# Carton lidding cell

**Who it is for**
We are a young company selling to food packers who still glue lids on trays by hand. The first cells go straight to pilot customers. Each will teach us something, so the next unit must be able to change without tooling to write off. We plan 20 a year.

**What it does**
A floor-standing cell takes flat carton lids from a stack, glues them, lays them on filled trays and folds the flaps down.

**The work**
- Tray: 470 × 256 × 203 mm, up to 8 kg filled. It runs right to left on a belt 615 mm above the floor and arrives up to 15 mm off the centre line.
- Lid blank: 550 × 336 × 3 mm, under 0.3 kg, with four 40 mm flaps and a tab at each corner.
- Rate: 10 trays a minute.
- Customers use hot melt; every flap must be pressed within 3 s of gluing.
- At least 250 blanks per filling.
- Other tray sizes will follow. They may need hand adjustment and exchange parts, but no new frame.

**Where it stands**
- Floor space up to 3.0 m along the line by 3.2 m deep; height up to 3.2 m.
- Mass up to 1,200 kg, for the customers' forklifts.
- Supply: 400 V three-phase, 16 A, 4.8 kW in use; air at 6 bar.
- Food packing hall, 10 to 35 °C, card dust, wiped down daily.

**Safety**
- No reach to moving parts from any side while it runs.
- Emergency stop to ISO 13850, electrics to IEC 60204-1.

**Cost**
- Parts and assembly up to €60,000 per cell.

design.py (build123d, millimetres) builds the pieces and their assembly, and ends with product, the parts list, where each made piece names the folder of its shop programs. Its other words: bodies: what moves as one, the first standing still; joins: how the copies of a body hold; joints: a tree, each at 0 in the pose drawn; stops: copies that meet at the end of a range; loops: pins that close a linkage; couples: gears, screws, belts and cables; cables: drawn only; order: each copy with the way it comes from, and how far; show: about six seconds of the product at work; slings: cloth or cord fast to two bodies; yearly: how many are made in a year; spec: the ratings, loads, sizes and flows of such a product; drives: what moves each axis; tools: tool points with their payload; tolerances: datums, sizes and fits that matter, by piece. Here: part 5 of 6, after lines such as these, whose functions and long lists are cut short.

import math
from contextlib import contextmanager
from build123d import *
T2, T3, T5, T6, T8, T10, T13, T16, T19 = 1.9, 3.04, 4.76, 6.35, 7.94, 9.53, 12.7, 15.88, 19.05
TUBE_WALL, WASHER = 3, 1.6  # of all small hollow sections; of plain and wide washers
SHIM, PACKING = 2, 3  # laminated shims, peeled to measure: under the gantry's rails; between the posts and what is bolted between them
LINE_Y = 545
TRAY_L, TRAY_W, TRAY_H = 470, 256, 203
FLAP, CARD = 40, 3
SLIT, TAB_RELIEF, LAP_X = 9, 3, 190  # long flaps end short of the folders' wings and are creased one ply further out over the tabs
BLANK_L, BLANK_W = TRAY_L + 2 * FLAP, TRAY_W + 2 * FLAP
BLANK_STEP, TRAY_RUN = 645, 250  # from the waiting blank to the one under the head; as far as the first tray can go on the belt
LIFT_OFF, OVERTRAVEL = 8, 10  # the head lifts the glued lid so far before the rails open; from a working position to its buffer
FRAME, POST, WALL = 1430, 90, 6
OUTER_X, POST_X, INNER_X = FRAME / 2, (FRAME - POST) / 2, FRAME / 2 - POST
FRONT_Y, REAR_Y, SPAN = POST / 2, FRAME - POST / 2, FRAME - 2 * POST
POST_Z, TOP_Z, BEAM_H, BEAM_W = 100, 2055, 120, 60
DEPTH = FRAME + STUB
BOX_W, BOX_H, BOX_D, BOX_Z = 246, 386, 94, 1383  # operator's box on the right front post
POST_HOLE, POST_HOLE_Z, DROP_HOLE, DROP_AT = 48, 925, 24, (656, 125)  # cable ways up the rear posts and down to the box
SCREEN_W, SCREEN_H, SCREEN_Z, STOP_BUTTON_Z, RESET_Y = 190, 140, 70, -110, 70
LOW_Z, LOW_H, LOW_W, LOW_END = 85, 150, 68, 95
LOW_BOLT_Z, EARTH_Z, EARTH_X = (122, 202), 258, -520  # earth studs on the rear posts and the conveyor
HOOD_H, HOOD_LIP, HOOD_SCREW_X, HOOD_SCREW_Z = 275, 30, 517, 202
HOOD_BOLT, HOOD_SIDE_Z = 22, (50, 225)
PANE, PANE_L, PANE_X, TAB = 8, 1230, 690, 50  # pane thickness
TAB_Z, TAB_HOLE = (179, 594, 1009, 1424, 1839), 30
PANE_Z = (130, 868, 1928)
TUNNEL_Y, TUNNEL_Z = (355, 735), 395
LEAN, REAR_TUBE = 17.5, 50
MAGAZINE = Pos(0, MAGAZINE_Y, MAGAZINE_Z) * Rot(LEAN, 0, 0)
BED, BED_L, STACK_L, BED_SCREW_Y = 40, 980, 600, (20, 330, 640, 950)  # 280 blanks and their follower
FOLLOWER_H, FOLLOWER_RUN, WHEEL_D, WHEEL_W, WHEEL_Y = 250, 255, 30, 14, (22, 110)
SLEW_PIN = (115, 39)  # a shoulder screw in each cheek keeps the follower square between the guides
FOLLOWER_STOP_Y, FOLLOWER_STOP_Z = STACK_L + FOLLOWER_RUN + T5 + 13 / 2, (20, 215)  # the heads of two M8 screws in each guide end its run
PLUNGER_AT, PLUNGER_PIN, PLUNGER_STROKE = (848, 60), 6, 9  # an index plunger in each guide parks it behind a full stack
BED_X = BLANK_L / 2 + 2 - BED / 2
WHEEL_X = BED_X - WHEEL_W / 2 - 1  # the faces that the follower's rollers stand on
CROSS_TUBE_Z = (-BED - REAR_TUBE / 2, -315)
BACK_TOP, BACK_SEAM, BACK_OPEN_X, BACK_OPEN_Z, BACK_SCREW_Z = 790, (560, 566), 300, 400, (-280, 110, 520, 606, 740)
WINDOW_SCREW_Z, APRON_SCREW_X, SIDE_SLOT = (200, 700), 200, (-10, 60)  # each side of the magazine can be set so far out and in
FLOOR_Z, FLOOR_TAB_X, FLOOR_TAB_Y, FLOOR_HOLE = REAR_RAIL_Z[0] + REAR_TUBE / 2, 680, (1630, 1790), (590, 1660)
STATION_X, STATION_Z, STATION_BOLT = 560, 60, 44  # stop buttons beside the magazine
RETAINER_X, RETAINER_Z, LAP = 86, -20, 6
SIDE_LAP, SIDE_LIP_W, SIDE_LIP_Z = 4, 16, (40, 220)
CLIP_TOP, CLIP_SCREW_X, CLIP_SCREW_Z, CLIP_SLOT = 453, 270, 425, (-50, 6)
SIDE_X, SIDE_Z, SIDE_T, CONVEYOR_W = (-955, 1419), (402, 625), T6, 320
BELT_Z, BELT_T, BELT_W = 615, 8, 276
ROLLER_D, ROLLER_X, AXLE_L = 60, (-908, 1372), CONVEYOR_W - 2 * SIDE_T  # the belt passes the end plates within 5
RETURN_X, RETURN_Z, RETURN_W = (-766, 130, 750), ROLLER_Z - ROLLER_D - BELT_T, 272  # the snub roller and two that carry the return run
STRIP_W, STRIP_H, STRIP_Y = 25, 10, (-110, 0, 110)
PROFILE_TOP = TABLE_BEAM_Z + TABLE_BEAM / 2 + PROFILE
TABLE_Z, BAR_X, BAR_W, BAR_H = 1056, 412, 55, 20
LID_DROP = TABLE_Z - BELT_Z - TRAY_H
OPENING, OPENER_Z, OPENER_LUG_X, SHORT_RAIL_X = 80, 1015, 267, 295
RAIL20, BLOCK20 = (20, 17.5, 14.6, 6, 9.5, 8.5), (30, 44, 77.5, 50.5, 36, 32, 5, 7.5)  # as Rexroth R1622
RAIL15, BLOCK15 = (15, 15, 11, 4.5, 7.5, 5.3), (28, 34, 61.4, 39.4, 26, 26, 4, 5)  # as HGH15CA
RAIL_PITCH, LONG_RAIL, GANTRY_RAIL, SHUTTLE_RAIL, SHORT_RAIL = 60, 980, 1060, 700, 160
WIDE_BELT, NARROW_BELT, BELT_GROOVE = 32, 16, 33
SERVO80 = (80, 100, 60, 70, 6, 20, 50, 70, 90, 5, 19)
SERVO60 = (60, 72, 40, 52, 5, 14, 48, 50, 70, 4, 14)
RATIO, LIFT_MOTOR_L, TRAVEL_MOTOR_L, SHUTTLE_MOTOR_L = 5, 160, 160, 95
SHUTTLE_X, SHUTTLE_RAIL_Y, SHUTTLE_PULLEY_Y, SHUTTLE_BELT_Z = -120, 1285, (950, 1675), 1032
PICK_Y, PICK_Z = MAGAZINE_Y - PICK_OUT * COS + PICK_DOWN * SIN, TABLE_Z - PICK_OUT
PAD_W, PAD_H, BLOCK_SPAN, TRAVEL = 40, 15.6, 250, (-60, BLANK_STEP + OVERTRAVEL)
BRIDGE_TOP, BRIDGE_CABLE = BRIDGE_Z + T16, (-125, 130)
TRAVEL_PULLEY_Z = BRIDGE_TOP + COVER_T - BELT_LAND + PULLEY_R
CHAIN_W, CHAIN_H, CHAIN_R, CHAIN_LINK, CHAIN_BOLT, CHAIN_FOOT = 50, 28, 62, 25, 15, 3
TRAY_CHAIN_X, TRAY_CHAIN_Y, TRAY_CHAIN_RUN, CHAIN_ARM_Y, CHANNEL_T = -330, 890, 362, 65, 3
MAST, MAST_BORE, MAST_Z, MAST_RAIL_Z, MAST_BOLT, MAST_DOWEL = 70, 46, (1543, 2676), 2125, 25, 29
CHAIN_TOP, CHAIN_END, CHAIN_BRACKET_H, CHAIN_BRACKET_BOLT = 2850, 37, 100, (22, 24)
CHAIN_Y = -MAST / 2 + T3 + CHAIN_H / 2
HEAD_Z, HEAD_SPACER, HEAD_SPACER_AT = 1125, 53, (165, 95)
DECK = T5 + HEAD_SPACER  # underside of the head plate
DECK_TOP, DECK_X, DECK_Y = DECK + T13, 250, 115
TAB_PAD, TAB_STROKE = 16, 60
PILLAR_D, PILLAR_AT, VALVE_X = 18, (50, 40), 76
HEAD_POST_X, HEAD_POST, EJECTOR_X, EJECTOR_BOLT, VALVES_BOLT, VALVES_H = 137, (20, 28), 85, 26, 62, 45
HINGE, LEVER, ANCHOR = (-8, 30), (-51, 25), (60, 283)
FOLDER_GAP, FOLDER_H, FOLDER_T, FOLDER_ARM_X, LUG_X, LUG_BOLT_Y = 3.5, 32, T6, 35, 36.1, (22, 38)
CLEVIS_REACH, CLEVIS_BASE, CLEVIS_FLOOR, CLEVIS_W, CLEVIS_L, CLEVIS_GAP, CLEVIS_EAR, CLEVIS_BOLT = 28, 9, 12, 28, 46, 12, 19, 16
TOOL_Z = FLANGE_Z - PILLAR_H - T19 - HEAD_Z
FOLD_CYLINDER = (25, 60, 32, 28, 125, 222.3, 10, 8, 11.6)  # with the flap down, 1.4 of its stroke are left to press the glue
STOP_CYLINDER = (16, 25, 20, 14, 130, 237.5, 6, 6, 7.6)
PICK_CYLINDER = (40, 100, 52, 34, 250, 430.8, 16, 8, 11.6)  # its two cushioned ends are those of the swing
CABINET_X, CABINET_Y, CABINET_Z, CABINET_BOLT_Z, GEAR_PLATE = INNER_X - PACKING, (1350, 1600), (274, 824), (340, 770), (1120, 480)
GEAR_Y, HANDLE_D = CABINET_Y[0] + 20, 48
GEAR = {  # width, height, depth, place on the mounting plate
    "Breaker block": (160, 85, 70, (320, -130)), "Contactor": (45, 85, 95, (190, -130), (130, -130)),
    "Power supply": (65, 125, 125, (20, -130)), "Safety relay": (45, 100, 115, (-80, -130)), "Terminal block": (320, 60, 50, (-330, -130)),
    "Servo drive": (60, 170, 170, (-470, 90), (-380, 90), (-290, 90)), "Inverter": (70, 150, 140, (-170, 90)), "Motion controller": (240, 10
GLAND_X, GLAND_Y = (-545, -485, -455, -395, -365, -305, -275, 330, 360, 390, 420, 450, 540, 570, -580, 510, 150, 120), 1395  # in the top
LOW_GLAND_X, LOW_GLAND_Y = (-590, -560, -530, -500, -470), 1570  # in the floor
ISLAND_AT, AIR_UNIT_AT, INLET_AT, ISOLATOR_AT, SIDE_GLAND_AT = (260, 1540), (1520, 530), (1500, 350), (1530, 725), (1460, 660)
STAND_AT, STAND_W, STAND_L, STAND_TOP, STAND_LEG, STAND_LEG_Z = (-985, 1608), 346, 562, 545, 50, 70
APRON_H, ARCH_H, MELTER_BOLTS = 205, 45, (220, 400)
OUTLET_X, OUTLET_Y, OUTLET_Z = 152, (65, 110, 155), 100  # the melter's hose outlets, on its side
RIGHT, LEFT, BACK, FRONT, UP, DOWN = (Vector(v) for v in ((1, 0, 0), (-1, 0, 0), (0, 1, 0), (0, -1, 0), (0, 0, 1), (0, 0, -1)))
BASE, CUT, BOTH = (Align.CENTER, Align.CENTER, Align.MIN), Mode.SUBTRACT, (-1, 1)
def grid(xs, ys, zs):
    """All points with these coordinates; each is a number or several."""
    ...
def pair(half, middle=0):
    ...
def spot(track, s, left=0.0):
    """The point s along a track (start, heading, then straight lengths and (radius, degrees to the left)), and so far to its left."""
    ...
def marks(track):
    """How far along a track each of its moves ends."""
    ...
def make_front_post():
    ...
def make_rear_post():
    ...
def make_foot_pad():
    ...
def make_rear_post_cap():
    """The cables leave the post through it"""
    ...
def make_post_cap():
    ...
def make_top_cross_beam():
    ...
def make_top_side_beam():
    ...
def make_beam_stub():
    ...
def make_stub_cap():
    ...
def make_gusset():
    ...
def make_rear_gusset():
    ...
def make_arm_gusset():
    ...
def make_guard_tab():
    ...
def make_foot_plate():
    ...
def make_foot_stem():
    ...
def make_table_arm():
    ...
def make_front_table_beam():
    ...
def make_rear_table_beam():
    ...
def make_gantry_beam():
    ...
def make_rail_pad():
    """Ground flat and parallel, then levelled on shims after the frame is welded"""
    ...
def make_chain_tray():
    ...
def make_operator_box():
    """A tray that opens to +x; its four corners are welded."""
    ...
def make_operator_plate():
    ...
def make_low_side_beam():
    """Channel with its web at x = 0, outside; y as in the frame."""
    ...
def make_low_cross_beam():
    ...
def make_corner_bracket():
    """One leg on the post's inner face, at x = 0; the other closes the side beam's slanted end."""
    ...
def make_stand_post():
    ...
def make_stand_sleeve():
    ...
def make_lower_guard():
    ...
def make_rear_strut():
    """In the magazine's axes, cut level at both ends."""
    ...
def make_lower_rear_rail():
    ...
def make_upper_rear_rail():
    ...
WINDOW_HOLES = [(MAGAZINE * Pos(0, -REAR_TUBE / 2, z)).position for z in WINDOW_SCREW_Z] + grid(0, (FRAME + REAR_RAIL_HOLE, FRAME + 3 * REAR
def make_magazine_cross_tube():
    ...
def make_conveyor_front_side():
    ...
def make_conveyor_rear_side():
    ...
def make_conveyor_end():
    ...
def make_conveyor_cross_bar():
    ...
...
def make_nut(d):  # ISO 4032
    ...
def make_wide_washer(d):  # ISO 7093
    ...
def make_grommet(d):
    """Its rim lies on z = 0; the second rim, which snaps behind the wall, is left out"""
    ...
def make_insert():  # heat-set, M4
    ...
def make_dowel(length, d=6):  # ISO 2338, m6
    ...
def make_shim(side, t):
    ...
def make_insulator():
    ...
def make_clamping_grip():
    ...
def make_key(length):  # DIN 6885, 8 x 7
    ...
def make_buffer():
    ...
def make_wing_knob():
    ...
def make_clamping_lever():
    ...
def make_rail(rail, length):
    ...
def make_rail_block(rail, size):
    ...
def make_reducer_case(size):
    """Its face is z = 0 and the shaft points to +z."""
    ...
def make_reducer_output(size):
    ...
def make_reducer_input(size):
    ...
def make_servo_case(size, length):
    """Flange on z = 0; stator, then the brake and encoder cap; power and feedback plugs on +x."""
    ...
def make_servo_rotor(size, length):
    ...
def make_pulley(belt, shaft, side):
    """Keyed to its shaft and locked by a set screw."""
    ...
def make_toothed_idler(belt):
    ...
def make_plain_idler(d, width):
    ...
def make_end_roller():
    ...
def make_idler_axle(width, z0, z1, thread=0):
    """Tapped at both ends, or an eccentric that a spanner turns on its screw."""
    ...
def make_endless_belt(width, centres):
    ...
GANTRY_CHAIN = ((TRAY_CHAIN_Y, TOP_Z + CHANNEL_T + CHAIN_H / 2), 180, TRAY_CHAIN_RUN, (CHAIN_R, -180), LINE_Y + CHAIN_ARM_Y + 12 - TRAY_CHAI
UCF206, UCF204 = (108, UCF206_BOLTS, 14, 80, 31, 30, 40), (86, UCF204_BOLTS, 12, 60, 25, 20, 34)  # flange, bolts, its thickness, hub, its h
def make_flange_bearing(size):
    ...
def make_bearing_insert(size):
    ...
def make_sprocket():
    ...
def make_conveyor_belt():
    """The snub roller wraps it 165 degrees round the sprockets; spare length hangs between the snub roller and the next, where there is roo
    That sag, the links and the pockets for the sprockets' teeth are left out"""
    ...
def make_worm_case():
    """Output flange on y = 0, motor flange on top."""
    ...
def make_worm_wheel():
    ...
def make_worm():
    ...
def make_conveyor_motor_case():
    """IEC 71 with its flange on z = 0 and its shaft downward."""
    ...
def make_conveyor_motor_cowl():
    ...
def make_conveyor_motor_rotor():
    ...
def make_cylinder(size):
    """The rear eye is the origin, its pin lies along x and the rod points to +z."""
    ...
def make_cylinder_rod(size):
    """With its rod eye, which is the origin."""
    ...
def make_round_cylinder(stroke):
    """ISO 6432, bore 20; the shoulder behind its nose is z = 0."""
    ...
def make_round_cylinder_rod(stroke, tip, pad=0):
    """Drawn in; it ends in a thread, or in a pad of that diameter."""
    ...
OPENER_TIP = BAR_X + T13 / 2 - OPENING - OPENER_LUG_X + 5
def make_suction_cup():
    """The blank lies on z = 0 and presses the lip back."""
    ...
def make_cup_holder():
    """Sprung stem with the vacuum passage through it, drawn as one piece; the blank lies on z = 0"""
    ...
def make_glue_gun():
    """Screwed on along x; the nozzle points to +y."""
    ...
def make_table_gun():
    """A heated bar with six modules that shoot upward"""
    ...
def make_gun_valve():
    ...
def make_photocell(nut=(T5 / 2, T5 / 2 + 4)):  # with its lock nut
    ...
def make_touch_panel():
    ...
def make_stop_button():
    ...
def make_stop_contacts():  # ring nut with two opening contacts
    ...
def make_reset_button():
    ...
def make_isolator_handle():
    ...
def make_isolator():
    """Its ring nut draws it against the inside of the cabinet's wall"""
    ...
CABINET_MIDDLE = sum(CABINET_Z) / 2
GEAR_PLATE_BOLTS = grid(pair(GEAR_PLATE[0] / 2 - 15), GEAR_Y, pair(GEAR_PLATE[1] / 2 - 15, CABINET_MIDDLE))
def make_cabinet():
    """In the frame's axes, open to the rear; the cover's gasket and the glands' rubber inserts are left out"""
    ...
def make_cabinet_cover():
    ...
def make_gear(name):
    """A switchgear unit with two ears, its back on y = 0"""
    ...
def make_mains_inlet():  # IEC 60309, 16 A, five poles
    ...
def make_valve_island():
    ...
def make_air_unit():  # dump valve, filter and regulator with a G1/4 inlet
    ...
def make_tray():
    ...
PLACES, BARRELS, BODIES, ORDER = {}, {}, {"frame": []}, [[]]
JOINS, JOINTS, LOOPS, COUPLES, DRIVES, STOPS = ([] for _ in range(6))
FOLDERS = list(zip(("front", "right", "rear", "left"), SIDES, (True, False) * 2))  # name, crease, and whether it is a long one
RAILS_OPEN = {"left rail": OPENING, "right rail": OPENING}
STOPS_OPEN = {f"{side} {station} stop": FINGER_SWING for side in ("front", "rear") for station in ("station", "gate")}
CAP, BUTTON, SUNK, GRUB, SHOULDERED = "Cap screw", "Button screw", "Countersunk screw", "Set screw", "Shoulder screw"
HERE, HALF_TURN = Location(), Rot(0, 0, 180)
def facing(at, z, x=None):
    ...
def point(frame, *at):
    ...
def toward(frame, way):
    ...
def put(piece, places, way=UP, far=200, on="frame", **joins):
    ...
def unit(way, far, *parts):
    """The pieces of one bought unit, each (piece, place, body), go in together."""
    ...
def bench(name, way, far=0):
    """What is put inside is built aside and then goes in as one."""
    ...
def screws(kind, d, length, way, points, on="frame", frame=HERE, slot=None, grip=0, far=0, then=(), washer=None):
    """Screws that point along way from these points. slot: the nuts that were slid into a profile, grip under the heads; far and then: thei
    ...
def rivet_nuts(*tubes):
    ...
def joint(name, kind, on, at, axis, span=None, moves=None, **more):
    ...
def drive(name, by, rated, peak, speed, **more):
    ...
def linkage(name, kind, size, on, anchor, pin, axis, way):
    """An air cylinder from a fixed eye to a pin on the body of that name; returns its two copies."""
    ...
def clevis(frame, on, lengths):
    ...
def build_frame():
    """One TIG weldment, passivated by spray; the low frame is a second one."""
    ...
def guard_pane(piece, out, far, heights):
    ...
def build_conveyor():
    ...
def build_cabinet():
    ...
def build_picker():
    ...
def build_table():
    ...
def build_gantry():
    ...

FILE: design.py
def build_head():
    head, on = Pos(0, LINE_Y, HEAD_Z), "mast"
    at = lambda points, z: [head * Pos(v + UP * z) for v in points]
    folders = [(f"{name} folder", head * side, long) for name, side, long in FOLDERS]
    with bench("head", [DOWN * 22, FRONT * 800]):
        put("Head plate", [head * Pos(0, 0, DECK)], on=on)
        for k, v in enumerate(COLUMNS, 1):
            with bench(f"head column {k}", UP, 40):
                column = put("Head column", at([v], 0), on=on)
                for z, way in ((DECK_TOP, DOWN), (TOOL_Z, UP)):
                    put("Dowel", at([v], z - 12), way, 30, on, press=column)
        put("Head post", at(grid(pair(HEAD_POST_X), 0, 0), 0), UP, 40, on)
        screws(CAP, 8, 30, UP, [v + UP * DECK for v in COLUMN_BOLTS + grid(pair(HEAD_POST_X), 0, 0)], on, head)
        put("Ejector", at(grid(pair(EJECTOR_X), 0, 0), DECK_TOP), UP, 40, on)
        put("Head valves", [head * Pos(0, 0, DECK_TOP)], UP, 320, on)
        screws(CAP, 4, 16, DOWN, [v + UP * (DECK_TOP + 5) for v in EJECTOR_BOLTS + grid(pair(VALVES_BOLT), 0, 0)], on, head)
        put("Head tie bar", [head * facing((HEAD_POST[0] / 2 - HEAD_POST_X, 0, ANCHOR[1] + CLEVIS_BOLT), RIGHT)], UP, 60, on)
        put("Cup holder", at(CUPS, 0), DOWN, 120, on)
        put("Suction cup", at(CUPS, 0), DOWN, 20, on)
        for name, side, long in folders:
            with bench(name, toward(side, FRONT) + DOWN, 80):
                plate = put("Long folder" if long else "Short folder", [side], on=name)
                put("Folder lever", [side * Pos(x, 0, 0) for x in pair(FOLDER_ARM_X - T6 / 2)], toward(side, FRONT), 30, name, weld=plate)
                if not long:
                    put("Folder wing", [side * Pos(x, 0, 0) for x in pair(TRAY_W / 2 + FOLDER_GAP + T3 / 2)], toward(side, BACK), 30, name, weld=plate)
                for way in (LEFT, RIGHT):
                    with bench(f"{name} lug {'left' if way == LEFT else 'right'}", toward(side, way), 20):
                        lug = put("Hinge lug", [side * Pos(way.X * (LUG_X + T10 / 2), 0, 0)], on=on)
                        put("Hinge bush", [side * facing((way.X * LUG_X, *HINGE), way)], toward(side, -way), 20, on, press=lug)
                    screws(SHOULDERED, 8, 12, -way, [(way.X * (FOLDER_ARM_X + 12), *HINGE)], name, side)
            screws(CAP, 5, 20, DOWN, grid(pair(LUG_X + T10 / 2), LUG_BOLT_Y, DECK_TOP), on, side)
            base = side * facing((0, ANCHOR[0] + CLEVIS_REACH, ANCHOR[1]), FRONT, RIGHT)
            clevis(base, on, (25, 25 if long else 40))
            cylinder = linkage(name, "Fold", FOLD_CYLINDER, on, point(side, 0, *ANCHOR), point(side, 0, *LEVER), toward(side, RIGHT), [toward(side, FRONT) * 100])
            screws(SHOULDERED, 8, 20, LEFT, grid(CLEVIS_W / 2, 0, CLEVIS_REACH), on, base)
            put("Eye sleeve", [side * facing((way.X * (CLEVIS_GAP / 2 + 0.05), *LEVER), way) for way in (LEFT, RIGHT)], toward(side, FRONT), 30, name)
            screws(SHOULDERED, 8, 2 * FOLDER_ARM_X, LEFT, [(FOLDER_ARM_X, *LEVER)], name, side)
            put("Lock nut M6", [side * facing((-FOLDER_ARM_X, *LEVER), LEFT)], toward(side, LEFT), 15, name)
            joint(name, "hinge", on, point(side, 0, *HINGE), toward(side, LEFT), (0, 90))
            drive(name, cylinder, 10, 12, 450)
        put("Head spacer", at(HEAD_SPACERS, T5), DOWN, 60, on)
        screws(CAP, 6, 25, DOWN, [v + UP * DECK_TOP for v in HEAD_SPACERS], on, head)
        put("Pressure plate", [head], DOWN, 60, on)
        screws(SUNK, 6, 16, UP, HEAD_SPACERS, on, head)
        for k, v in enumerate(TAB_PUSHERS, 1):
            nose = head * facing(v + UP * DECK_TOP, DOWN)
            drive(f"tab pusher {k}", unit(UP, 60, ("Tab cylinder", nose, on), ("Tab cylinder rod", nose, f"tab pusher {k}")), 158, 188, 300)
            joint(f"tab pusher {k}", "slide", on, nose.position, DOWN, (0, TAB_STROKE))
        with bench("tool plate", UP, 40):
            tool = put("Tool plate", [head * Pos(0, 0, TOOL_Z)], on=on)
            put("Locating pin", at(LOCATORS, TOOL_Z + T19 - 12), UP, 20, on, press=tool)
            put("Head pillar", at(PILLARS, TOOL_Z + T19), UP, 20, on)
            screws(CAP, 8, 30, UP, [v + UP * TOOL_Z for v in PILLARS], on, head)
        screws(CAP, 8, 30, DOWN, [v + UP * (TOOL_Z + T19) for v in COLUMN_BOLTS], on, head)
        for piece, x in (("Head valve", -VALVE_X), ("Head connector", 0), ("Air coupling", VALVE_X)):
            put(piece, [head * Pos(x, 0, TOOL_Z + T19)], UP, 80, on)
    screws(CAP, 8, 30, DOWN, [v + Vector(0, LINE_Y, MAST_Z[0]) for v in PILLARS], on)


def build_covers():
    front, rear = FRONT_Y, DEPTH - POST / 2
    for x, y, turn in ((POST_X, front, 0), (POST_X, rear, 90), (-POST_X, rear, 180), (-POST_X, front, 270)):
        with bench(f"hood corner {turn // 90 + 1}", UP, 60):
            corner = put("Hood corner", [Pos(x, y, TOP_Z) * Rot(0, 0, turn)])
            put("Hood corner base", grid(x, y, TOP_Z), DOWN, 20, weld=corner)
            rivet_nuts(*corner)
        screws(CAP, 6, 12, DOWN, grid(pair(HOOD_BOLT, x), y, TOP_Z + T5))
        put("Tube plug", grid(x, y, TOP_Z + HOOD_H), UP, 30, press=corner)
    for piece, frame, length in (("Hood side panel", Pos(OUTER_X, DEPTH / 2, TOP_Z) * Rot(0, 0, 90), DEPTH - 2 * POST), ("Hood side panel", Pos(-OUTER_X, DEPTH / 2, TOP_Z) * Rot(0, 0, 270), DEPTH - 2 * POST),
                                 ("Hood rear panel", Pos(0, DEPTH, TOP_Z) * HALF_TURN, SPAN)):
        put(piece, [frame], toward(frame, FRONT), 100)
        for way in (LEFT, RIGHT):
            screws(BUTTON, 6, 16, way, grid(way.X * (length / 2 - T2), POST / 2, HOOD_SIDE_Z), frame=frame)
    for out, flip in ((RIGHT, HERE), (LEFT, Rot(0, 180, 0))):
        with bench(f"{'right' if out == RIGHT else 'left'} keeper", FRONT, 100):
            keeper = put("Hood keeper", [Pos(out.X * INNER_X, 0, TOP_Z + HOOD_H / 2) * flip])
            put("Nut M8", [facing((out.X * HOOD_SCREW_X, T2 + T3, TOP_Z + HOOD_SCREW_Z), BACK)], BACK, 20, weld=keeper)
        screws(BUTTON, 6, 16, out, grid(out.X * (INNER_X - T3), POST / 2, [TOP_Z + z for z in HOOD_SIDE_Z]))
    put("Hood front panel", grid(0, 0, TOP_Z), FRONT, 60)
    screws(BUTTON, 8, 16, BACK, grid(pair(HOOD_SCREW_X), 0, TOP_Z + HOOD_SCREW_Z))

    behind = toward(MAGAZINE, BACK)
    with bench("rear floor", [DOWN * 20, BACK * 900]):
        put(f"Grommet {DROP_HOLE}", grid(*FLOOR_HOLE, FLOOR_Z), UP, 20, press=put("Rear floor", grid(0, 0, FLOOR_Z)))
    screws(BUTTON, 8, 12, UP, grid(pair(FLOOR_TAB_X - TAB_HOLE), FLOOR_TAB_Y, FLOOR_Z - T3))
    for k, x in enumerate(pair(RETAINER_X), 1):
        with bench(f"retaining tab {k}", behind, 100):
            put("Tab bracket", [MAGAZINE * Pos(x, 0, -BED)])
            put("Retaining tab", [MAGAZINE * Pos(x, 0, 0)], behind, 20)
            screws(BUTTON, 5, 14, FRONT, grid(x, 0, RETAINER_Z), frame=MAGAZINE)
            put("Lock nut M5", [MAGAZINE * facing((x, -2 * T3, RETAINER_Z), FRONT)], -behind, 20)
    screws(BUTTON, 6, 16, DOWN, grid(pair(RETAINER_X), -REAR_TUBE / 2 - 5, T3 - BED), frame=MAGAZINE)
    put("Magazine apron", [MAGAZINE], behind, 100)
    for name, out in (("left", LEFT), ("right", RIGHT)):
        x = out.X * BED_X
        with bench(f"{name} side of the magazine", behind, 1100):
            bed = put("Magazine bed", [MAGAZINE * Pos(x, 0, -(BED + STRIP_H) / 2)])
            guide = put("Magazine guide", [MAGAZINE * Pos(x + out.X * (BED + T5) / 2, 0, 0)], out, 40, weld=bed)
            put("Magazine foot", [MAGAZINE * Pos(out.X * APRON_SCREW_X, T3 + T10 / 2, sum(CROSS_TUBE_Z) / 2) * Rot(0, 90 - 90 * out.X, 0)], -behind, 100, weld=guide)
            put("Side lip", [MAGAZINE * Pos(out.X * (BLANK_L / 2 - SIDE_LAP + SIDE_LIP_W / 2), 0, 0)], -behind, 40, weld=guide)  # welded from outside
            rivet_nuts(*bed)
            put("Bed strip", [MAGAZINE * Pos(x, 0, -STRIP_H) * Rot(0, 0, 90)], -out, 60)
            screws(SUNK, 5, 20, DOWN, grid(x, BED_SCREW_Y, -0.5), frame=MAGAZINE)
            for y, way in ((BED_L, BACK), (-REAR_TUBE, FRONT)):
                put("Bed plug", [MAGAZINE * facing((x, y, -(BED + STRIP_H) / 2), way, RIGHT)], toward(MAGAZINE, way), 30, press=bed)
        screws(CAP, 6, 30, FRONT, grid(out.X * APRON_SCREW_X, T3 + T10, CROSS_TUBE_Z), frame=MAGAZINE, washer="Heavy washer")
    with bench("back panel", behind, 1000):
        put("Back panel", [MAGAZINE])
        put("Top clip", [MAGAZINE], -behind, 20)
        screws(BUTTON, 5, 14, BACK, grid(pair(CLIP_SCREW_X), -T3, CLIP_SCREW_Z), frame=MAGAZINE)
        put("Lock nut M5", [MAGAZINE * facing(v, BACK) for v in grid(pair(CLIP_SCREW_X), T3, CLIP_SCREW_Z)], behind, 20)
    put("Upper back panel", [MAGAZINE], behind, 100)
    screws(BUTTON, 6, 16, FRONT, grid(pair(OUTER_X - REAR_TUBE / 2), T3, BACK_SCREW_Z), frame=MAGAZINE)
    put("Stop station", [MAGAZINE * facing(v, BACK, RIGHT) for v in grid(pair(STATION_X), T3, STATION_Z)], behind, 40)
    screws(BUTTON, 4, 8, FRONT, grid(pair(STATION_X), T3 + 4, pair(STATION_BOLT, STATION_Z)), frame=MAGAZINE)
    for out, upper in ((LEFT, "Left guard"), (RIGHT, "Right guard")):
        guard_pane(upper, out, 80, PANE_Z[1:])
        put("Rear window", grid(out.X * (OUTER_X + PANE / 2), 0, 0), out, 40)
        screws(BUTTON, 6, 25, -out, [v + out * (OUTER_X + PANE) for v in WINDOW_HOLES], washer="Wide washer M6")


def build_melter():
    stand = Pos(*STAND_AT, 0)
    feet = [point(stand, v) for v in grid(pair((STAND_W - STAND_LEG) / 2), pair((STAND_L - STAND_LEG) / 2), 0)]
    with bench("melter", LEFT, 600):
        top = put("Stand top", [stand * Pos(0, 0, STAND_TOP - T3)])
        legs = put("Stand leg", [v + UP * STAND_LEG_Z for v in feet], DOWN, 100, weld=top)
        put("Leg pad", [v + UP * STAND_LEG_Z for v in feet], DOWN, 30, weld=legs)
        for piece, turn, half, pairs in (("End apron", 0, STAND_L / 2, (0, 2)), ("End apron", 180, STAND_L / 2, (1, 3)), ("Side apron", 90, STAND_W / 2, (2, 3)), ("Side apron", 270, STAND_W / 2, (0, 1))):
            frame = stand * Rot(0, 0, turn) * Pos(0, -half, STAND_TOP - T3)
            put(piece, [frame], toward(frame, FRONT), 40, weld=(top, *([legs[k]] for k in pairs)))
        for k, v in enumerate(feet, 1):
            with bench(f"stand foot {k}", DOWN, 70):
                put("Levelling foot", [v])
                put("Thin nut M12", [v + UP * (STAND_LEG_Z - 6)], UP, 60)
        put("Melter", [stand * Pos(0, 0, STAND_TOP)], UP, 60)
        screws(CAP, 8, 16, UP, grid(pair(MELTER_BOLTS[0] / 2), pair(MELTER_BOLTS[1] / 2), STAND_TOP - T3), frame=stand)


def build_follower():
    trolley, behind = MAGAZINE * Pos(0, STACK_L, 0), toward(MAGAZINE, BACK)
    with bench("follower", behind, 500):
        plate = put("Follower plate", [trolley], on="follower")
        cheeks = put("Follower cheek", [trolley * Pos(x, 0, 0) for x in pair(WHEEL_X - T13 / 2)], behind, 30, "follower", weld=plate)
        put("Follower weight", [trolley], behind, 100, "follower", weld=(cheeks[:1], cheeks[1:]))  # short seams, midway between the rollers' threads
        for k, v in enumerate(grid(pair(WHEEL_X), WHEEL_Y, WHEEL_D / 2), 1):
            out = RIGHT if v.X > 0 else LEFT
            place = trolley * facing(v, out)
            unit(out, 20, ("Track roller stud", place, "follower"), ("Track roller", place, f"follower wheel {k}"))
            joint(f"follower wheel {k}", "hinge", "follower", place.position, RIGHT)
        for out in (LEFT, RIGHT):
            screws(SHOULDERED, 8, 20, -out, grid(out.X * (WHEEL_X + 20), *SLEW_PIN), "follower", trolley)
    joint("follower", "slide", "frame", trolley.position, behind, (0, FOLLOWER_RUN), lifts_off=True, holds_by="hand")  # drawn back and parked to refill; freed, it rolls down to the stack again
    for name, out in (("left plunger", LEFT), ("right plunger", RIGHT)):
        face = out.X * (BED_X + BED / 2)
        heads = grid(face, FOLLOWER_STOP_Y, FOLLOWER_STOP_Z)
        stops = screws(CAP, 8, 16, out, heads, frame=MAGAZINE)
        put("Lock nut M8", [MAGAZINE * facing(v + out * T5, out) for v in heads], out, 30)
        STOPS.append({"joint": "follower", "at": FOLLOWER_RUN, "between": [plate[0], stops[0]]})
        place = MAGAZINE * facing((face, *PLUNGER_AT), out)
        plunger = unit(out, 30, ("Index plunger", place, "frame"), ("Index plunger pin", place, name))
        joint(name, "slide", "frame", place.position, -out, (0, PLUNGER_STROKE), after={"follower": FOLLOWER_RUN}, holds_by=plunger)


def load():
    put("Blank stack", [MAGAZINE * Pos(0, STACK_L, BLANK_W / 2) * Rot(90, 0, 0)], toward(MAGAZINE, BACK), 1000, rests=(["Bed strip-1"], ["Bed strip-2"]))
    put("Blank", grid(0, LINE_Y + BLANK_STEP, TABLE_Z), [UP * 22, FRONT * 1500], on="blank")
    down = {**RAILS_OPEN, "lid": LID_DROP}
    joint("blank", "slide", "frame", (0, LINE_Y + BLANK_STEP, TABLE_Z), FRONT, (0, BLANK_STEP), loose=True, after=down)
    middle, creases = Pos(0, LINE_Y, TABLE_Z), []
    for name, side, long in FOLDERS:
        creases.append(("Long flap" if long else "Short flap", middle * side, f"{name} flap", "lid"))
        for k, way in enumerate(BOTH, 1):
            if long:
                creases.append(("Flap end", middle * side * Pos(way * (LAP_X + TRAY_L / 2 - SLIT) / 2, -CARD), f"{name} flap end {k}", "lid"))
            else:
                creases.append(("Corner tab", middle * side * Pos(way * TRAY_W / 2, -(FLAP + TAB_RELIEF) / 2) * Rot(0, 0, 90 * way), f"{name} tab {k}", f"{name} flap"))
    _, *flaps = unit([UP * 22, FRONT * 900], 0, ("Lid", middle, "lid"), *[crease[:3] for crease in creases])
    joint("lid", "slide", "tray 2", middle.position, DOWN, (-LIFT_OFF, LID_DROP), loose=True, after=RAILS_OPEN)
    for (_, frame, name, on), copy in zip(creases, flaps):
        joint(name, "hinge", on, frame.position, toward(frame, RIGHT), (0, 90), flexes=copy, after=down)


build_frame()
build_conveyor()
build_cabinet()
build_picker()
build_table()
build_gantry()
build_head()
build_covers()
build_melter()
load()
build_follower()


# ---------------------------------------------------------------- cables, tubes and hoses

CABLES, SHEATH, TUBE, HOSE, EARTH = [], "light grey plastic", "clear", "grey rubber", "#a8b820 plastic"
DROP_X, UNDER_Z = -770, 70  # the melter's lines hang beside its stand and pass under the cabinet's cover
HOSE_R = 200  # the least bend radius of a heated hose
SPREAD = [Vector(i - 1, j - 1, (i + j) % 3 - 1) * 10 for i in range(3) for j in range(3)]  # places in a bundle, whichever way it runs


def lead(d, finish, *way, radius=0):
    """Straight from corner to corner, with round bends of that radius or of 4.5 diameters; a body's name holds for the corners after it."""
    body, stations, through = "frame", [], []
    for item in way:
        if isinstance(item, str):
            body = item
        elif not stations or (Vector(item) - stations[-1][1]).length > 0.1:
            stations.append((body, Vector(item)))
    runs = [b - a for (_, a), (_, b) in zip(stations, stations[1:])]
    room = [run.length / (1 if k in (0, len(runs) - 1) else 2) - 0.5 for k, run in enumerate(runs)]
    for k, (body, at) in enumerate(stations):
        come, go = runs[max(k - 1, 0)].normalized(), runs[min(k, len(runs) - 1)].normalized()
        back = min((radius or 4.5 * d) * math.tan(math.radians(come.get_angle(go)) / 2), *room[max(k - 1, 0):k + 1])
        through += [[body, list(at - come * back), list(come)], [body, list(at + go * back), list(go)]] if back > 0.5 else [[body, list(at), list(go)]]
    CABLES.append({"d": d, "finish": finish, "through": through})


def terminal(name, copy=0, aside=0, way=UP):
    _, high, deep, *places = GEAR[name]
    x, z = places[copy]
    return Vector(x + aside, GLAND_Y if way == UP else GEAR_Y + deep / 2, CABINET_MIDDLE + z + way.Z * high / 2)


def out_of_cabinet(start, gland, high):
    """From a terminal through a gland in the top, up to that height."""
    x, over = GLAND_X[gland], CABINET_Z[1] - 50
    return start, *([] if x == start.X else [(start.X, GLAND_Y, over), (x, GLAND_Y, over)]), (x, GLAND_Y, high)


def up_the_post(side, place):
    x, top = side * POST_X, TOP_Z + 70
    return [Vector(v) + SPREAD[place] for v in ((side * (INNER_X - 35), REAR_Y, POST_HOLE_Z), (x, REAR_Y, POST_HOLE_Z), (x, REAR_Y, top))]


def plugs(motor, size, length):
    """The tips of a servo's power and feedback plugs."""
    return [point(PLACES[motor][0], size[0] / 2 + 16, 0, z) for z in (14 - 0.62 * length, 16 - length)]


def through_gantry_chain(last, x):
    low, bend = TOP_Z + CHANNEL_T + CHAIN_H / 2, spot(GANTRY_CHAIN, marks(GANTRY_CHAIN)[1])[0] - CHAIN_R
    x += TRAY_CHAIN_X
    return (x, last.Y, last.Z), (x, last.Y - 120, low), (x, last.Y - 180, low), "carriage", (x, bend + 8, low), (x, bend + 8, low + 2 * CHAIN_R), (x, LINE_Y + BRIDGE_CABLE[1], low + 2 * CHAIN_R)


def wire_gantry():
    high = TOP_Z + CHANNEL_T + CHAIN_H / 2 + 2 * CHAIN_R
    for k, (d, aside) in enumerate(((9, -15), (6, 15))):
        riser = up_the_post(-1, k)
        plug = plugs("Lift motor", SERVO80, LIFT_MOTOR_L)[k]
        x, y = BRIDGE_CABLE[0] + 20 * k - 10, LINE_Y + BRIDGE_CABLE[1]
        lead(d, SHEATH, *out_of_cabinet(terminal("Servo drive", 0, aside), 1 + k, riser[0].Z), *riser, *through_gantry_chain(riser[-1], 15 - 10 * k),
             (x, y, high), (x, y, plug.Z), (plug.X, y, plug.Z), plug)
        riser = up_the_post(-1, 3 + k)
        plug = plugs("Travel motor", SERVO80, TRAVEL_MOTOR_L)[k]
        over = TRAVEL_PULLEY_Z + 110 + 12 * k
        lead(d, SHEATH, *out_of_cabinet(terminal("Servo drive", 1, aside), 3 + k, riser[0].Z), *riser[:2], (riser[1].X, riser[1].Y, over), (-500, plug.Y - 90, over),
             (plug.X, plug.Y - 90, over), (plug.X, plug.Y - 90, plug.Z), plug)
    bend, top = LINE_Y + CHAIN_Y + 2 * CHAIN_R, CHAIN_TOP - CHAIN_H / 2 - 8
    for d, finish, x, place in ((7, SHEATH, -5, 5), (8, TUBE, 5, 8)):  # the head's signals and its air
        riser = up_the_post(-1, place)
        start = out_of_cabinet(terminal("Motion controller", 0, -100), 0, riser[0].Z) if finish == SHEATH else (
            *from_island(-80, riser[0].Z), (-515, ISLAND_AT[1], riser[0].Z), (-515, riser[0].Y, riser[0].Z))
        lead(d, finish, *start, *riser, *through_gantry_chain(riser[-1], x - 10)[:-1], (TRAY_CHAIN_X + x - 10, bend + 70 - x, high), (-170, bend + 70 - x, high),
             (-100, bend - x, BRIDGE_TOP + 9), (x, bend - x, BRIDGE_TOP + 9), (x, bend, BRIDGE_TOP + CHAIN_END + 35), "mast", (x, bend, top), (x, LINE_Y + CHAIN_Y, top),
             (x, LINE_Y + CHAIN_Y, MAST_Z[1] + CHAIN_END), (x, LINE_Y, MAST_Z[1]), (x, LINE_Y, HEAD_Z + TOOL_Z + T19 + 44))


def from_island(aside, high, ahead=0):
    x, y = ISLAND_AT[0] + aside, ISLAND_AT[1] - ahead
    return (x, y, CABINET_Z[1] + 50), (x, y, high)


def wire_head():
    at = lambda x, y, z: Vector(x, LINE_Y + y, HEAD_Z + z)
    top = DECK_TOP + VALVES_H
    for d, finish, side in ((7, SHEATH, -1), (8, TUBE, 1)):  # on each side of the tie bar
        lead(d, finish, "mast", at(0, 4 * side, TOOL_Z + T19 - 24), at(0, 15.5 * side, TOOL_Z - 22), at(0, 15.5 * side, TOOL_Z - 50), at(0, 10 * side, top))
    for side in BOTH:  # the hand valve vents the head, and the coupling feeds it when it is set on a bench
        lead(6, TUBE, "mast", at(side * VALVE_X, 0, TOOL_Z + T19 - 12), at(side * VALVE_X, 0, TOOL_Z - 4), at(side * (VALVE_X - 6), 16, TOOL_Z - 24), at(side * 30, 14, TOOL_Z - 90), at(side * 30, 14, top))
    for (name, _, _), (x, y) in zip(FOLDERS, ((42, -8), (42, 8), (-42, 8), (-42, -8))):
        barrel, across = BARRELS[f"{name} folder"], FOLD_CYLINDER[2] / 2
        port = point(barrel, across, 6, 0)
        lead(5, SHEATH, "mast", at(x, y, top), at(x, y, port.Z - HEAD_Z), f"{name} folder cylinder", point(barrel, across + 28, 6, 0), port)
    for v in TAB_PUSHERS:
        x, y, z = math.copysign(51, v.X), math.copysign(13, v.Y), DECK_TOP + TAB_STROKE + 68
        lead(5, SHEATH, "mast", at(x, y, top), at(x, y, z), at(v.X, v.Y, z) - v.normalized() * 13.5)
    for x in pair(EJECTOR_X):
        lead(6, SHEATH, "mast", at(math.copysign(VALVES_BOLT - 6, x), 10, top - 10), at(x - math.copysign(10, x), 10, top - 10))
    for v in CUPS:
        x, y = math.copysign(EJECTOR_X, v.X), math.copysign(9, v.Y)
        high = DECK + (116 if abs(v.X) < 100 else 122)
        lead(4, TUBE, "mast", at(x, y, DECK_TOP + 74), at(x, y, high), at(v.X, v.Y, high), at(v.X, v.Y, DECK + 98))


def wire_table_and_conveyor():
    low = CABINET_Z[1] + 55  # the height of the runs under the table
    for k, (d, aside) in enumerate(((8, -15), (6, 15))):
        plug, x = plugs("Shuttle motor", SERVO60, SHUTTLE_MOTOR_L)[k], GLAND_X[5 + k]
        lead(d, SHEATH, *out_of_cabinet(terminal("Servo drive", 2, aside), 5 + k, low), (x, 1500, plug.Z), (plug.X, 1500, plug.Z), plug)
    box = point(PLACES["Conveyor motor"][0], 0, 100, 55)
    for k, (d, aside) in enumerate(((9, -15), (5, 15))):  # conveyor motor and its encoder
        start, x, z = terminal("Inverter", 0, aside, DOWN), LOW_GLAND_X[1 + k], CABINET_Z[0] - 50
        lead(d, SHEATH, start, start + DOWN * (60 + 12 * k), (start.X, LOW_GLAND_Y, start.Z - 60 - 12 * k), (x, LOW_GLAND_Y, start.Z - 60 - 12 * k), (x, LOW_GLAND_Y, z),
             (x, FRAME + 50 - 15 * k, z), (aside - 760, FRAME + 50 - 15 * k, z), (aside - 760, 1100, z + 200), (box.X + aside, box.Y, z + 200), box + RIGHT * aside)
    start, x, z = terminal("Breaker block", 0, -50, DOWN), LOW_GLAND_X[0], CABINET_Z[0] + 45
    socket = Vector(STAND_AT[0] + 143, STAND_AT[1] + 200, STAND_TOP + 60)
    lead(10, SHEATH, start, (start.X, start.Y, z), (start.X, LOW_GLAND_Y, z), (x, LOW_GLAND_Y, z), (x, LOW_GLAND_Y, z - 100), (x, socket.Y, z - 100), (DROP_X, socket.Y, z - 100), (DROP_X, socket.Y, socket.Z), socket)

    behind = LINE_Y + 255
    for k, cell in enumerate(PLACES["Photocell"]):
        plug, x = point(cell, 0, 0, 40), GLAND_X[7 + k]
        start = out_of_cabinet(terminal("Motion controller", 0, 100 - 15 * k), 7 + k, low)
        if k == 3:
            lead(5, SHEATH, *start, (x, 1290, low), (plug.X, 1290, low), (plug.X, plug.Y, low + 10), plug)
            continue
        y, z = behind + 8 * k, plug.Z
        tunnel = [(600, y, z), (650, TUNNEL_Y[1] - 10, z), (740, TUNNEL_Y[1] - 10, z), (800, y + 20, z), (plug.X, y + 20, z)] if plug.X > INNER_X else [(plug.X, y, z)]
        lead(5, SHEATH, *start, (x, y, low), (x, y, z), *tunnel, plug)
    lead(7, SHEATH, *out_of_cabinet(terminal("Motion controller", 0, 40), 11, low), (GLAND_X[11], ISLAND_AT[1] - 20, low), (GLAND_X[11] - 40, ISLAND_AT[1] - 20, CABINET_Z[1] + 14),
         (ISLAND_AT[0] + 90, ISLAND_AT[1] - 20, CABINET_Z[1] + 14))
    x, (y, z) = CABINET_X + 27, AIR_UNIT_AT
    for d, start, aside in ((4, terminal("Safety relay", 0, 14), -3), (4, terminal("Motion controller", 0, 110), 3)):  # dump valve; pressure switch
        gland = Vector(CABINET_X, *SIDE_GLAND_AT) + BACK * aside
        lead(d, SHEATH, start, (start.X, start.Y, gland.Z + 70), (start.X, gland.Y + 20, gland.Z + 70), (CABINET_X - 160, gland.Y, gland.Z), (x + 5, gland.Y, gland.Z), (x, y - 20 + 2 * aside, z + 100), (x, y - 20 + 2 * aside, z + 72))
    lead(8, TUBE, (x, AIR_UNIT_AT[0] + 42, AIR_UNIT_AT[1]), (x, FLOOR_HOLE[1], AIR_UNIT_AT[1]), (x, FLOOR_HOLE[1], z + 110), (*FLOOR_HOLE, z + 220), (*FLOOR_HOLE, low - 4), (x - 150, ISLAND_AT[1] + 20, low - 4),
         (x - 220, ISLAND_AT[1] + 20, CABINET_Z[1] + 14), (ISLAND_AT[0] + 90, ISLAND_AT[1] + 20, CABINET_Z[1] + 14))

    high = CABINET_Z[1] + 75
    forward = lambda aside, y, ahead=0: (*from_island(aside, high, ahead), (ISLAND_AT[0] + aside, y, high))
    barrel = BARRELS["picker"]
    port = point(barrel, -PICK_CYLINDER[2] / 2, 10, 10)
    lead(6, SHEATH, *forward(45, port.Y), "picker cylinder", port + LEFT * 60, port)
    for k, cup in enumerate(PLACES["Cup holder"][:2]):
        tail, x = point(cup, 0, 0, DECK + 98), 60 + 10 * k
        lead(6, TUBE, *from_island(-62 + 18 * k, high), (x + 40, PICK_Y - 90, high), "picker", (x, PICK_Y - 45, PICK_Z + 20), point(cup, 0, 0, DECK + 140) + DOWN * 60, point(cup, 0, 0, DECK + 130), tail)
    for side, aside in ((-1, -26), (1, 81)):
        x, y = side * (BAR_X + T13 / 2 + OPENING + 68), 1100
        lead(5, SHEATH, *forward(aside, y), (x, y, high), (x, LINE_Y, high), (x, LINE_Y, OPENER_Z - 13.5))
    for k, name in enumerate(STOPS_OPEN):
        barrel = BARRELS[name]
        port = barrel.position + UP * STOP_CYLINDER[2] / 2
        x, y = 450 + 8 * k, 1060 - 10 * k
        lead(5, SHEATH, *forward(18 * k - 8 + (18 if k == 3 else 0), y), (x, y, high), (x, port.Y, high), (x, port.Y, port.Z + 45), f"{name} cylinder", port + UP * 45, port)

    ports = [point(gun, 8, -29, -66) for gun in PLACES["Glue gun"]] + [point(PLACES["Table gun"][0], -240, 0, -40)]
    for k, (port, y) in enumerate(zip(ports, OUTLET_Y[::-1])):  # heated hoses
        outlet = Vector(STAND_AT[0] + OUTLET_X, STAND_AT[1] + y, STAND_TOP + OUTLET_Z)
        knee = outlet + RIGHT * (HOSE_R + 1)
        if k == 2:
            way = [(port.X - 80, port.Y, 380)]  # beside the rear guide's rod
        elif port.Y > LINE_Y:
            way = [(780, knee.Y, 210), (port.X, port.Y, 510)]
        else:
            way = [(830, knee.Y, 210), (port.X, port.Y, 300)]  # under the conveyor
        lead(18, HOSE, outlet, knee, (knee.X, knee.Y, UNDER_Z), *way, port, radius=HOSE_R)
    for k, x in enumerate((90, 110)):  # the island switches the table gun's air
        air = point(PLACES["Table gun"][0], x, 0, -30)
        lead(6, TUBE, *forward(18 * k - 26, 1000 - 12 * k, 20), (x, 1000 - 12 * k, high), (x, air.Y, high), air)
    for k, (gun, valve) in enumerate(zip(PLACES["Glue gun"], PLACES["Gun valve"])):
        air = point(gun, 0, 4, 54)
        lead(6, TUBE, point(valve, 19.6, 4, 55), air + UP * 46, air)
        air, x, y, z = valve.position + Vector(-20, 0, 60), 596 + 8 * k, TUNNEL_Y[k] + 17 - 34 * k, PANE_Z[1] - 23
        lead(6, TUBE, *forward(18 * k + 46, 1010 - 10 * k, 20), (x, 1010 - 10 * k, high), (x, y, high), (x, y, z), (air.X - 50, y, z), air + LEFT * 50, air)
        plug, gland = point(valve, 6, 0, 128), GLAND_X[16 + k]
        lead(4, SHEATH, *out_of_cabinet(terminal("Motion controller", 0, gland - 150), 16 + k, low), (gland, 1040 - 10 * k, low), (x - 16, 1040 - 10 * k, low), (x - 16, y, low), (x - 16, y, z + 10),
             (plug.X - 110, y, z + 10), (plug.X - 70, plug.Y, plug.Z + 30), plug + UP * 30, plug)
    start, x, z = terminal("Terminal block", 0, -30, DOWN), LOW_GLAND_X[4], CABINET_Z[0] + 30  # the melter's signals, and its pump's release
    lead(7, SHEATH, start, (start.X, start.Y, z), (start.X, LOW_GLAND_Y, z), (x, LOW_GLAND_Y, z), (x, LOW_GLAND_Y, z - 110), (x, socket.Y + 25, z - 110), (DROP_X, socket.Y + 25, z - 110),
         (DROP_X, socket.Y + 25, socket.Z), socket + BACK * 25)

def wire_cabinet_and_panel():
    def link(d, a, b, drop):
        z = min(a.Z, b.Z) - drop if drop > 0 else max(a.Z, b.Z) - drop
        lead(d, SHEATH, a, (a.X, a.Y, z), (b.X, b.Y, z), b)

    under = lambda name, copy=0, aside=0: terminal(name, copy, aside, DOWN)
    switch, breakers = Vector(CABINET_X - 50, *ISOLATOR_AT), terminal("Breaker block", 0, 50)
    lead(10, SHEATH, (CABINET_X - 12, *INLET_AT), (switch.X - 20, *INLET_AT), switch + Vector(-20, 0, -150), switch + Vector(-20, 0, -35))
    lead(8, SHEATH, switch + LEFT * 30, (breakers.X, switch.Y, switch.Z), (breakers.X, switch.Y, breakers.Z + 60), breakers + UP * 60, breakers)
    link(6, terminal("Breaker block", 0, -50), terminal("Contactor", 0, 10), -30)
    link(6, under("Contactor", 0), under("Contactor", 1), 30)
    link(5, terminal("Breaker block"), terminal("Power supply", 0, 20), -45)
    link(4, under("Power supply", 0, -20), under("Safety relay", 0, 10), 20)
    link(4, under("Safety relay", 0, -10), under("Contactor", 1, -14), 42)
    link(4, under("Safety relay", 0, -2), under("Contactor", 0, 14), 52)
    link(4, under("Safety relay", 0, -18), under("Terminal block", 0, 110), 30)  # the melter's pump
    lead(5, SHEATH, under("Motion controller", 0, -70), under("Motion controller", 0, -70) + DOWN * 75, terminal("Terminal block", 0, 110) + UP * 65, terminal("Terminal block", 0, 110))
    for gland, cell in zip((14, 15), PLACES["Stop station"]):
        x, inside = GLAND_X[gland], point(cell, 0, 0, -70)
        lead(5, SHEATH, *out_of_cabinet(terminal("Safety relay", 0, 6 if x > 0 else -6), gland, CABINET_Z[1] + 35), (inside.X, 1500, CABINET_Z[1] + 35), (inside.X, 1500, inside.Z - 60), inside, cell.position)
    link(4, under("Power supply", 0, 20), under("Terminal block", 0, 140), 60)
    lead(4, SHEATH, terminal("Power supply", 0, -20), terminal("Power supply", 0, -20) + UP * 60, under("Motion controller", 0, -90) + DOWN * 30, under("Motion controller", 0, -90))
    lead(6, SHEATH, terminal("Contactor", 1), terminal("Contactor", 1) + UP * 70, terminal("Terminal block", 0, 145) + UP * 80, terminal("Terminal block", 0, 145))
    for end in [under("Servo drive", k, 10) for k in range(3)] + [under("Inverter", 0, -28)]:
        lead(6, SHEATH, (end.X, GLAND_Y, terminal("Terminal block").Z), (end.X, GLAND_Y + 5, end.Z))
    chain = [under("Motion controller", 0, -110), under("Inverter", 0, 28), *(under("Servo drive", k, -20) for k in (2, 1, 0))]
    for a, b in zip(chain, chain[1:]):  # field bus and the two torque-off channels, from drive to drive
        link(5, a + BACK * 20, b + BACK * 20, 25)
    lead(4, SHEATH, terminal("Safety relay", 0, -14), terminal("Safety relay", 0, -14) + UP * 50, under("Inverter", 0, 14) + DOWN * 40, under("Inverter", 0, 14))
    for d, finish, aside, end in ((4, SHEATH, -100, Vector(-450, CABINET_Y[1], CABINET_MIDDLE - 60)), (4, EARTH, -60, Vector(-330, CABINET_Y[1], CABINET_Z[0] + 120))):  # fan; the cover's earth
        start = under("Terminal block", 0, aside)
        lead(d, finish, start, start + DOWN * 40, (end.X, end.Y - 60, start.Z - 40), end + FRONT * 60, end)
    start, x, head = under("Terminal block", 0, -150), LOW_GLAND_X[3], WASHER + 6
    stud = Vector(head - INNER_X, REAR_Y, EARTH_Z)
    lead(5, EARTH, start, start + DOWN * 35, (x, LOW_GLAND_Y, start.Z - 35), (x, LOW_GLAND_Y, EARTH_Z - 12), (x, REAR_Y + 10, EARTH_Z - 12), stud + RIGHT * 40, stud)
    end = Vector(EARTH_X, LINE_Y + CONVEYOR_W / 2 + head, SIDE_Z[0] + 28)
    lead(5, EARTH, stud, stud + Vector(35, -20, 0), (stud.X + 35, end.Y + 90, LOW_Z + LOW_H + 5), (end.X, end.Y + 40, end.Z - 60), end + BACK * 40, end)
    start, end = under("Terminal block", 0, -125), GEAR_PLATE_BOLTS[0] + BACK * (T5 + WASHER + 8)  # mounting plate and cabinet
    lead(4, EARTH, start, start + DOWN * 50, end + BACK * 25, end)
    plate = Pos(INNER_X + BOX_D + T5, POST + BOX_W / 2, BOX_Z)
    for k, (d, start, end) in enumerate(((8, terminal("Motion controller", 0, 20), point(plate, -42, 0, SCREEN_Z)), (5, terminal("Safety relay"), point(plate, -T5 - 48, 0, STOP_BUTTON_Z)))):
        riser, (x, y) = up_the_post(1, 4 * k), DROP_AT
        y += 10 * k - 4
        lead(d, SHEATH, *out_of_cabinet(start, 12 + k, riser[0].Z), *riser, (x, y, riser[-1].Z), (x, y, BOX_Z + BOX_H / 2 - 30), (x - 18, y + 30, end.Z + 60), (x - 18, end.Y, end.Z), end)
    link(4, *(point(plate, -T5 - 32, y, STOP_BUTTON_Z - 20) for y in (0, RESET_Y)), 30)


wire_gantry()
wire_head()
wire_table_and_conveyor()
wire_cabinet_and_panel()


def copies(name, piece):
    return [place * piece for place in PLACES[name]]


if __name__ == "__main__":
    assembly = Compound(children=[
        *copies("Front post", make_front_post()),  # Front post
        *copies("Rear post", make_rear_post()),  # Rear post
        *copies("Top side beam", make_top_side_beam()),  # Top side beam
        *copies("Foot pad", make_foot_pad()),  # Foot pad
        *copies("Nut M24", make_nut(24)),  # Nut M24
        *copies("Post cap", make_post_cap()),  # Post cap
        *copies("Rear post cap", make_rear_post_cap()),  # Rear post cap
        *copies("Gusset", make_gusset()),  # Gusset
        *copies("Table arm", make_table_arm()),  # Table arm
        *copies("Arm gusset", make_arm_gusset()),  # Arm gusset
        *copies("Guard tab", make_guard_tab()),  # Guard tab
        *copies("Rear gusset", make_rear_gusset()),  # Rear gusset
        *copies("Beam stub", make_beam_stub()),  # Beam stub
        *copies("Stub cap", make_stub_cap()),  # Stub cap
        *copies("Rear strut", make_rear_strut()),  # Rear strut
        *copies("Lower rear rail", make_lower_rear_rail()),  # Lower rear rail
        *copies("Upper rear rail", make_upper_rear_rail()),  # Upper rear rail
        *copies("Top cross beam", make_top_cross_beam()),  # Top cross beam
        *copies("Front table beam", make_front_table_beam()),  # Front table beam
        *copies("Rear table beam", make_rear_table_beam()),  # Rear table beam
        *copies("Gantry beam", make_gantry_beam()),  # Gantry beam
        *copies("Chain tray", make_chain_tray()),  # Chain tray
        *copies("Magazine cross tube", make_magazine_cross_tube()),  # Magazine cross tube
        *copies("Operator box", make_operator_box()),  # Operator box
        *copies("Operator plate", make_operator_plate()),  # Operator plate
        *copies("Grommet 48", make_grommet(48)),  # Grommet 48
        *copies("Grommet 24", make_grommet(24)),  # Grommet 24
        *copies("Foot plate", make_foot_plate()),  # Foot plate
        *copies("Foot stem", make_foot_stem()),  # Foot stem
        *copies("Low cross beam", make_low_cross_beam()),  # Low cross beam
        *copies("Low side beam", make_low_side_beam()),  # Low side beam
        *copies("Corner bracket", make_corner_bracket()),  # Corner bracket
        *copies("Stand post", make_stand_post()),  # Stand post
        *copies("Post shim", make_shim(30, PACKING)),  # Post shim
        *copies("Heavy washer", make_other_washer("Heavy washer")),  # Heavy washer
        *copies("Conveyor rear side", make_conveyor_rear_side()),  # Conveyor rear side
        *copies("Conveyor cross bar", make_conveyor_cross_bar()),  # Conveyor cross bar
        *copies("Conveyor end", make_conveyor_end()),  # Conveyor end
        *copies("Conveyor front side", make_conveyor_front_side()),  # Conveyor front side
        *copies("Conveyor bearer", make_conveyor_bearer()),  # Conveyor bearer
        *copies("Strip carrier", make_strip_carrier()),  # Strip carrier
        *copies("Wide washer M6", make_wide_washer(6)),  # Wide washer M6
        *copies("Wear strip", make_wear_strip()),  # Wear strip
        *copies("Stand sleeve", make_stand_sleeve()),  # Stand sleeve
        *copies("Lower guard", make_lower_guard()),  # Lower guard
        *copies("Wide washer M8", make_wide_washer(8)),  # Wide washer M8
        *copies("Sprocket", make_sprocket()),  # Sprocket
        *copies("Drive shaft", make_drive_shaft()),  # Drive shaft
        *copies("Key 250", make_key(250)),  # Key 250
        *copies("Key 70", make_key(70)),  # Key 70
        *copies("End roller", make_end_roller()),  # End roller
        *copies("End roller axle", make_idler_axle(BELT_W + 6, -AXLE_L / 2, AXLE_L / 2, 6)),  # End roller axle
        *copies("Worm reducer", make_worm_case()),  # Worm reducer
        *copies("Worm wheel", make_worm_wheel()),  # Worm wheel
        *copies("Worm", make_worm()),  # Worm
        *copies("Conveyor motor", make_conveyor_motor_case()),  # Conveyor motor
        *copies("Conveyor motor cowl", make_conveyor_motor_cowl()),  # Conveyor motor cowl
        *copies("Conveyor motor rotor", make_conveyor_motor_rotor()),  # Conveyor motor rotor
        *copies("Drive bearing", make_flange_bearing(UCF206)),  # Drive bearing
        *copies("Drive bearing insert", make_bearing_insert(UCF206)),  # Drive bearing insert
        *copies("Return roller", make_plain_idler(ROLLER_D, RETURN_W)),  # Return roller
        *copies("Return roller axle", make_idler_axle(RETURN_W, -AXLE_L / 2, AXLE_L / 2, 6)),  # Return roller axle
        *copies("Conveyor belt", make_conveyor_belt()),  # Conveyor belt
        *copies("Drive guard", make_drive_guard()),  # Drive guard
        *copies("Nut M6", make_nut(6)),  # Nut M6
        *copies("Tray", make_tray()),  # Tray
        *copies("Guide bracket", make_guide_bracket()),  # Guide bracket
        *copies("Guide post", make_guide_post()),  # Guide post
        *copies("Washer", make_washer()),  # Washer
        *copies("Guide profile", make_guide_profile()),  # Guide profile
        *copies("Guide block", make_guide_block()),  # Guide block
        *copies("Guide rod", make_guide_rod()),  # Guide rod
        *copies("Wing knob", make_wing_knob()),  # Wing knob
        *copies("Stop plate", make_stop_plate()),  # Stop plate
        *copies("Clamping lever", make_clamping_lever()),  # Clamping lever
        *copies("Stop finger", make_stop_finger()),  # Stop finger
        *copies("Thrust washer", make_thrust_washer()),  # Thrust washer
        *copies("Stop spacer", make_stop_spacer()),  # Stop spacer
        *copies("Stop cylinder", make_cylinder(STOP_CYLINDER)),  # Stop cylinder
        *copies("Stop cylinder rod", make_cylinder_rod(STOP_CYLINDER)),  # Stop cylinder rod
        *copies("Gun column", make_gun_column()),  # Gun column
        *copies("Insulator", make_insulator()),  # Insulator
        *copies("Glue gun", make_glue_gun()),  # Glue gun
        *copies("Gun valve", make_gun_valve()),  # Gun valve
        *copies("Guide flare", make_guide_flare()),  # Guide flare
        *copies("Station plate", make_station_plate()),  # Station plate
        *copies("Gate plate", make_gate_plate()),  # Gate plate
        *copies("Photocell plate", make_photocell_plate()),  # Photocell plate
        *copies("Photocell", make_photocell()),  # Photocell
        *copies("Cabinet", make_cabinet()),  # Cabinet
        *copies("Gear plate", make_gear_plate()),  # Gear plate
        *copies("Breaker block", make_gear("Breaker block")),  # Breaker block
        *copies("Contactor", make_gear("Contactor")),  # Contactor
        *copies("Power supply", make_gear("Power supply")),  # Power supply
        *copies("Safety relay", make_gear("Safety relay")),  # Safety relay
        *copies("Terminal block", make_gear("Terminal block")),  # Terminal block
        *copies("Servo drive", make_gear("Servo drive")),  # Servo drive
        *copies("Inverter", make_gear("Inverter")),  # Inverter
        *copies("Motion controller", make_gear("Motion controller")),  # Motion controller
        *copies("Valve island", make_valve_island()),  # Valve island
        *copies("Air unit", make_air_unit()),  # Air unit
        *copies("Mains inlet", make_mains_inlet()),  # Mains inlet
        *copies("Isolator handle", make_isolator_handle()),  # Isolator handle
        *copies("Isolator", make_isolator()),  # Isolator
        *copies("Cabinet cover", make_cabinet_cover()),  # Cabinet cover
        *copies("Reset button", make_reset_button()),  # Reset button
        *copies("Reset contacts", make_stop_contacts()),  # Reset contacts
        *copies("Stop button", make_stop_button()),  # Stop button
        *copies("Stop contacts", make_stop_contacts()),  # Stop contacts
        *copies("Touch panel", make_touch_panel()),  # Touch panel
        *copies("Picker shaft", make_picker_shaft()),  # Picker shaft
        *copies("Picker arm", make_picker_arm()),  # Picker arm
        *copies("Cross pin", make_dowel(40)),  # Cross pin
        *copies("Picker crank", make_picker_crank()),  # Picker crank
        *copies("Cup holder", make_cup_holder()),  # Cup holder
        *copies("Suction cup", make_suction_cup()),  # Suction cup
        *copies("Picker bearing", make_flange_bearing(UCF204)),  # Picker bearing
        *copies("Picker bearing insert", make_bearing_insert(UCF204)),  # Picker bearing insert
        *copies("Picker side arm", make_picker_side_arm()),  # Picker side arm
        *copies("Clevis", make_clevis()),  # Clevis
        *copies("Picker cylinder", make_cylinder(PICK_CYLINDER)),  # Picker cylinder
        *copies("Picker cylinder rod", make_cylinder_rod(PICK_CYLINDER)),  # Picker cylinder rod
        *copies("Long table profile", make_long_table_profile()),  # Long table profile
        *copies("Bar spacer", make_bar_spacer()),  # Bar spacer
        *copies("Short table profile", make_short_table_profile()),  # Short table profile
        *copies("Table gun", make_table_gun()),  # Table gun
        *copies("Table bar", make_table_bar()),  # Table bar
        *copies("Bar clamp", make_bar_clamp()),  # Bar clamp
        *copies("Clamping grip", make_clamping_grip()),  # Clamping grip
        *copies("Short rail", make_rail(RAIL15, SHORT_RAIL)),  # Short rail
        *copies("Rail block 15", make_rail_block(RAIL15, BLOCK15)),  # Rail block 15
        *copies("Block riser", make_block_riser()),  # Block riser
        *copies("Opening rail", make_opening_rail()),  # Opening rail
        *copies("Blank runner", make_blank_runner()),  # Blank runner
        *copies("Opener lug", make_opener_lug()),  # Opener lug
        *copies("Opener bracket", make_opener_bracket()),  # Opener bracket
        *copies("Opener cylinder", make_round_cylinder(OPENING)),  # Opener cylinder
        *copies("Opener cylinder rod", make_round_cylinder_rod(OPENING, OPENER_TIP)),  # Opener cylinder rod
        *copies("Rail riser", make_rail_riser()),  # Rail riser
        *copies("Rear blank rail", make_rear_blank_rail()),  # Rear blank rail
        *copies("Shuttle bed", make_shuttle_bed()),  # Shuttle bed
        *copies("Shuttle rail", make_rail(RAIL15, SHUTTLE_RAIL)),  # Shuttle rail
        *copies("Small reducer case", make_reducer_case(SERVO60)),  # Small reducer case
        *copies("Small reducer output", make_reducer_output(SERVO60)),  # Small reducer output
        *copies("Small reducer input", make_reducer_input(SERVO60)),  # Small reducer input
        *copies("Narrow pulley", make_pulley(NARROW_BELT, SERVO60[5], 1)),  # Narrow pulley
        *copies("Shuttle motor", make_servo_case(SERVO60, SHUTTLE_MOTOR_L)),  # Shuttle motor
        *copies("Shuttle motor rotor", make_servo_rotor(SERVO60, SHUTTLE_MOTOR_L)),  # Shuttle motor rotor
        *copies("Shuttle idler", make_toothed_idler(NARROW_BELT)),  # Shuttle idler
        *copies("Shuttle idler axle", make_idler_axle(NARROW_BELT + 6, PROFILE_TOP + T13 - SHUTTLE_BELT_Z, NARROW_BELT / 2 + 5.5)),  # Shuttle idler axle
        *copies("Shuttle belt", make_endless_belt(NARROW_BELT, SHUTTLE_PULLEY_Y[1] - SHUTTLE_PULLEY_Y[0])),  # Shuttle belt
        *copies("Shuttle clamp", make_shuttle_clamp()),  # Shuttle clamp
        *copies("Insert", make_insert()),  # Insert
        *copies("Pusher", make_pusher()),  # Pusher
        *copies("Small washer", make_other_washer("Small washer")),  # Small washer
        *copies("Buffer", make_buffer()),  # Buffer
        *copies("Rail shim", make_shim(PAD_W, SHIM)),  # Rail shim
        *copies("Rail pad", make_rail_pad()),  # Rail pad
        *copies("Gantry rail", make_rail(RAIL20, GANTRY_RAIL)),  # Gantry rail
        *copies("Rail block 20", make_rail_block(RAIL20, BLOCK20)),  # Rail block 20
        *copies("Mast", make_mast()),  # Mast
        *copies("Long rail", make_rail(RAIL20, LONG_RAIL)),  # Long rail
        *copies("Dowel", make_dowel(24)),  # Dowel
        *copies("Mast flange", make_mast_flange()),  # Mast flange
        *copies("Lift motor plate", make_lift_motor_plate()),  # Lift motor plate
        *copies("Reducer case", make_reducer_case(SERVO80)),  # Reducer case
        *copies("Reducer output", make_reducer_output(SERVO80)),  # Reducer output
        *copies("Reducer input", make_reducer_input(SERVO80)),  # Reducer input
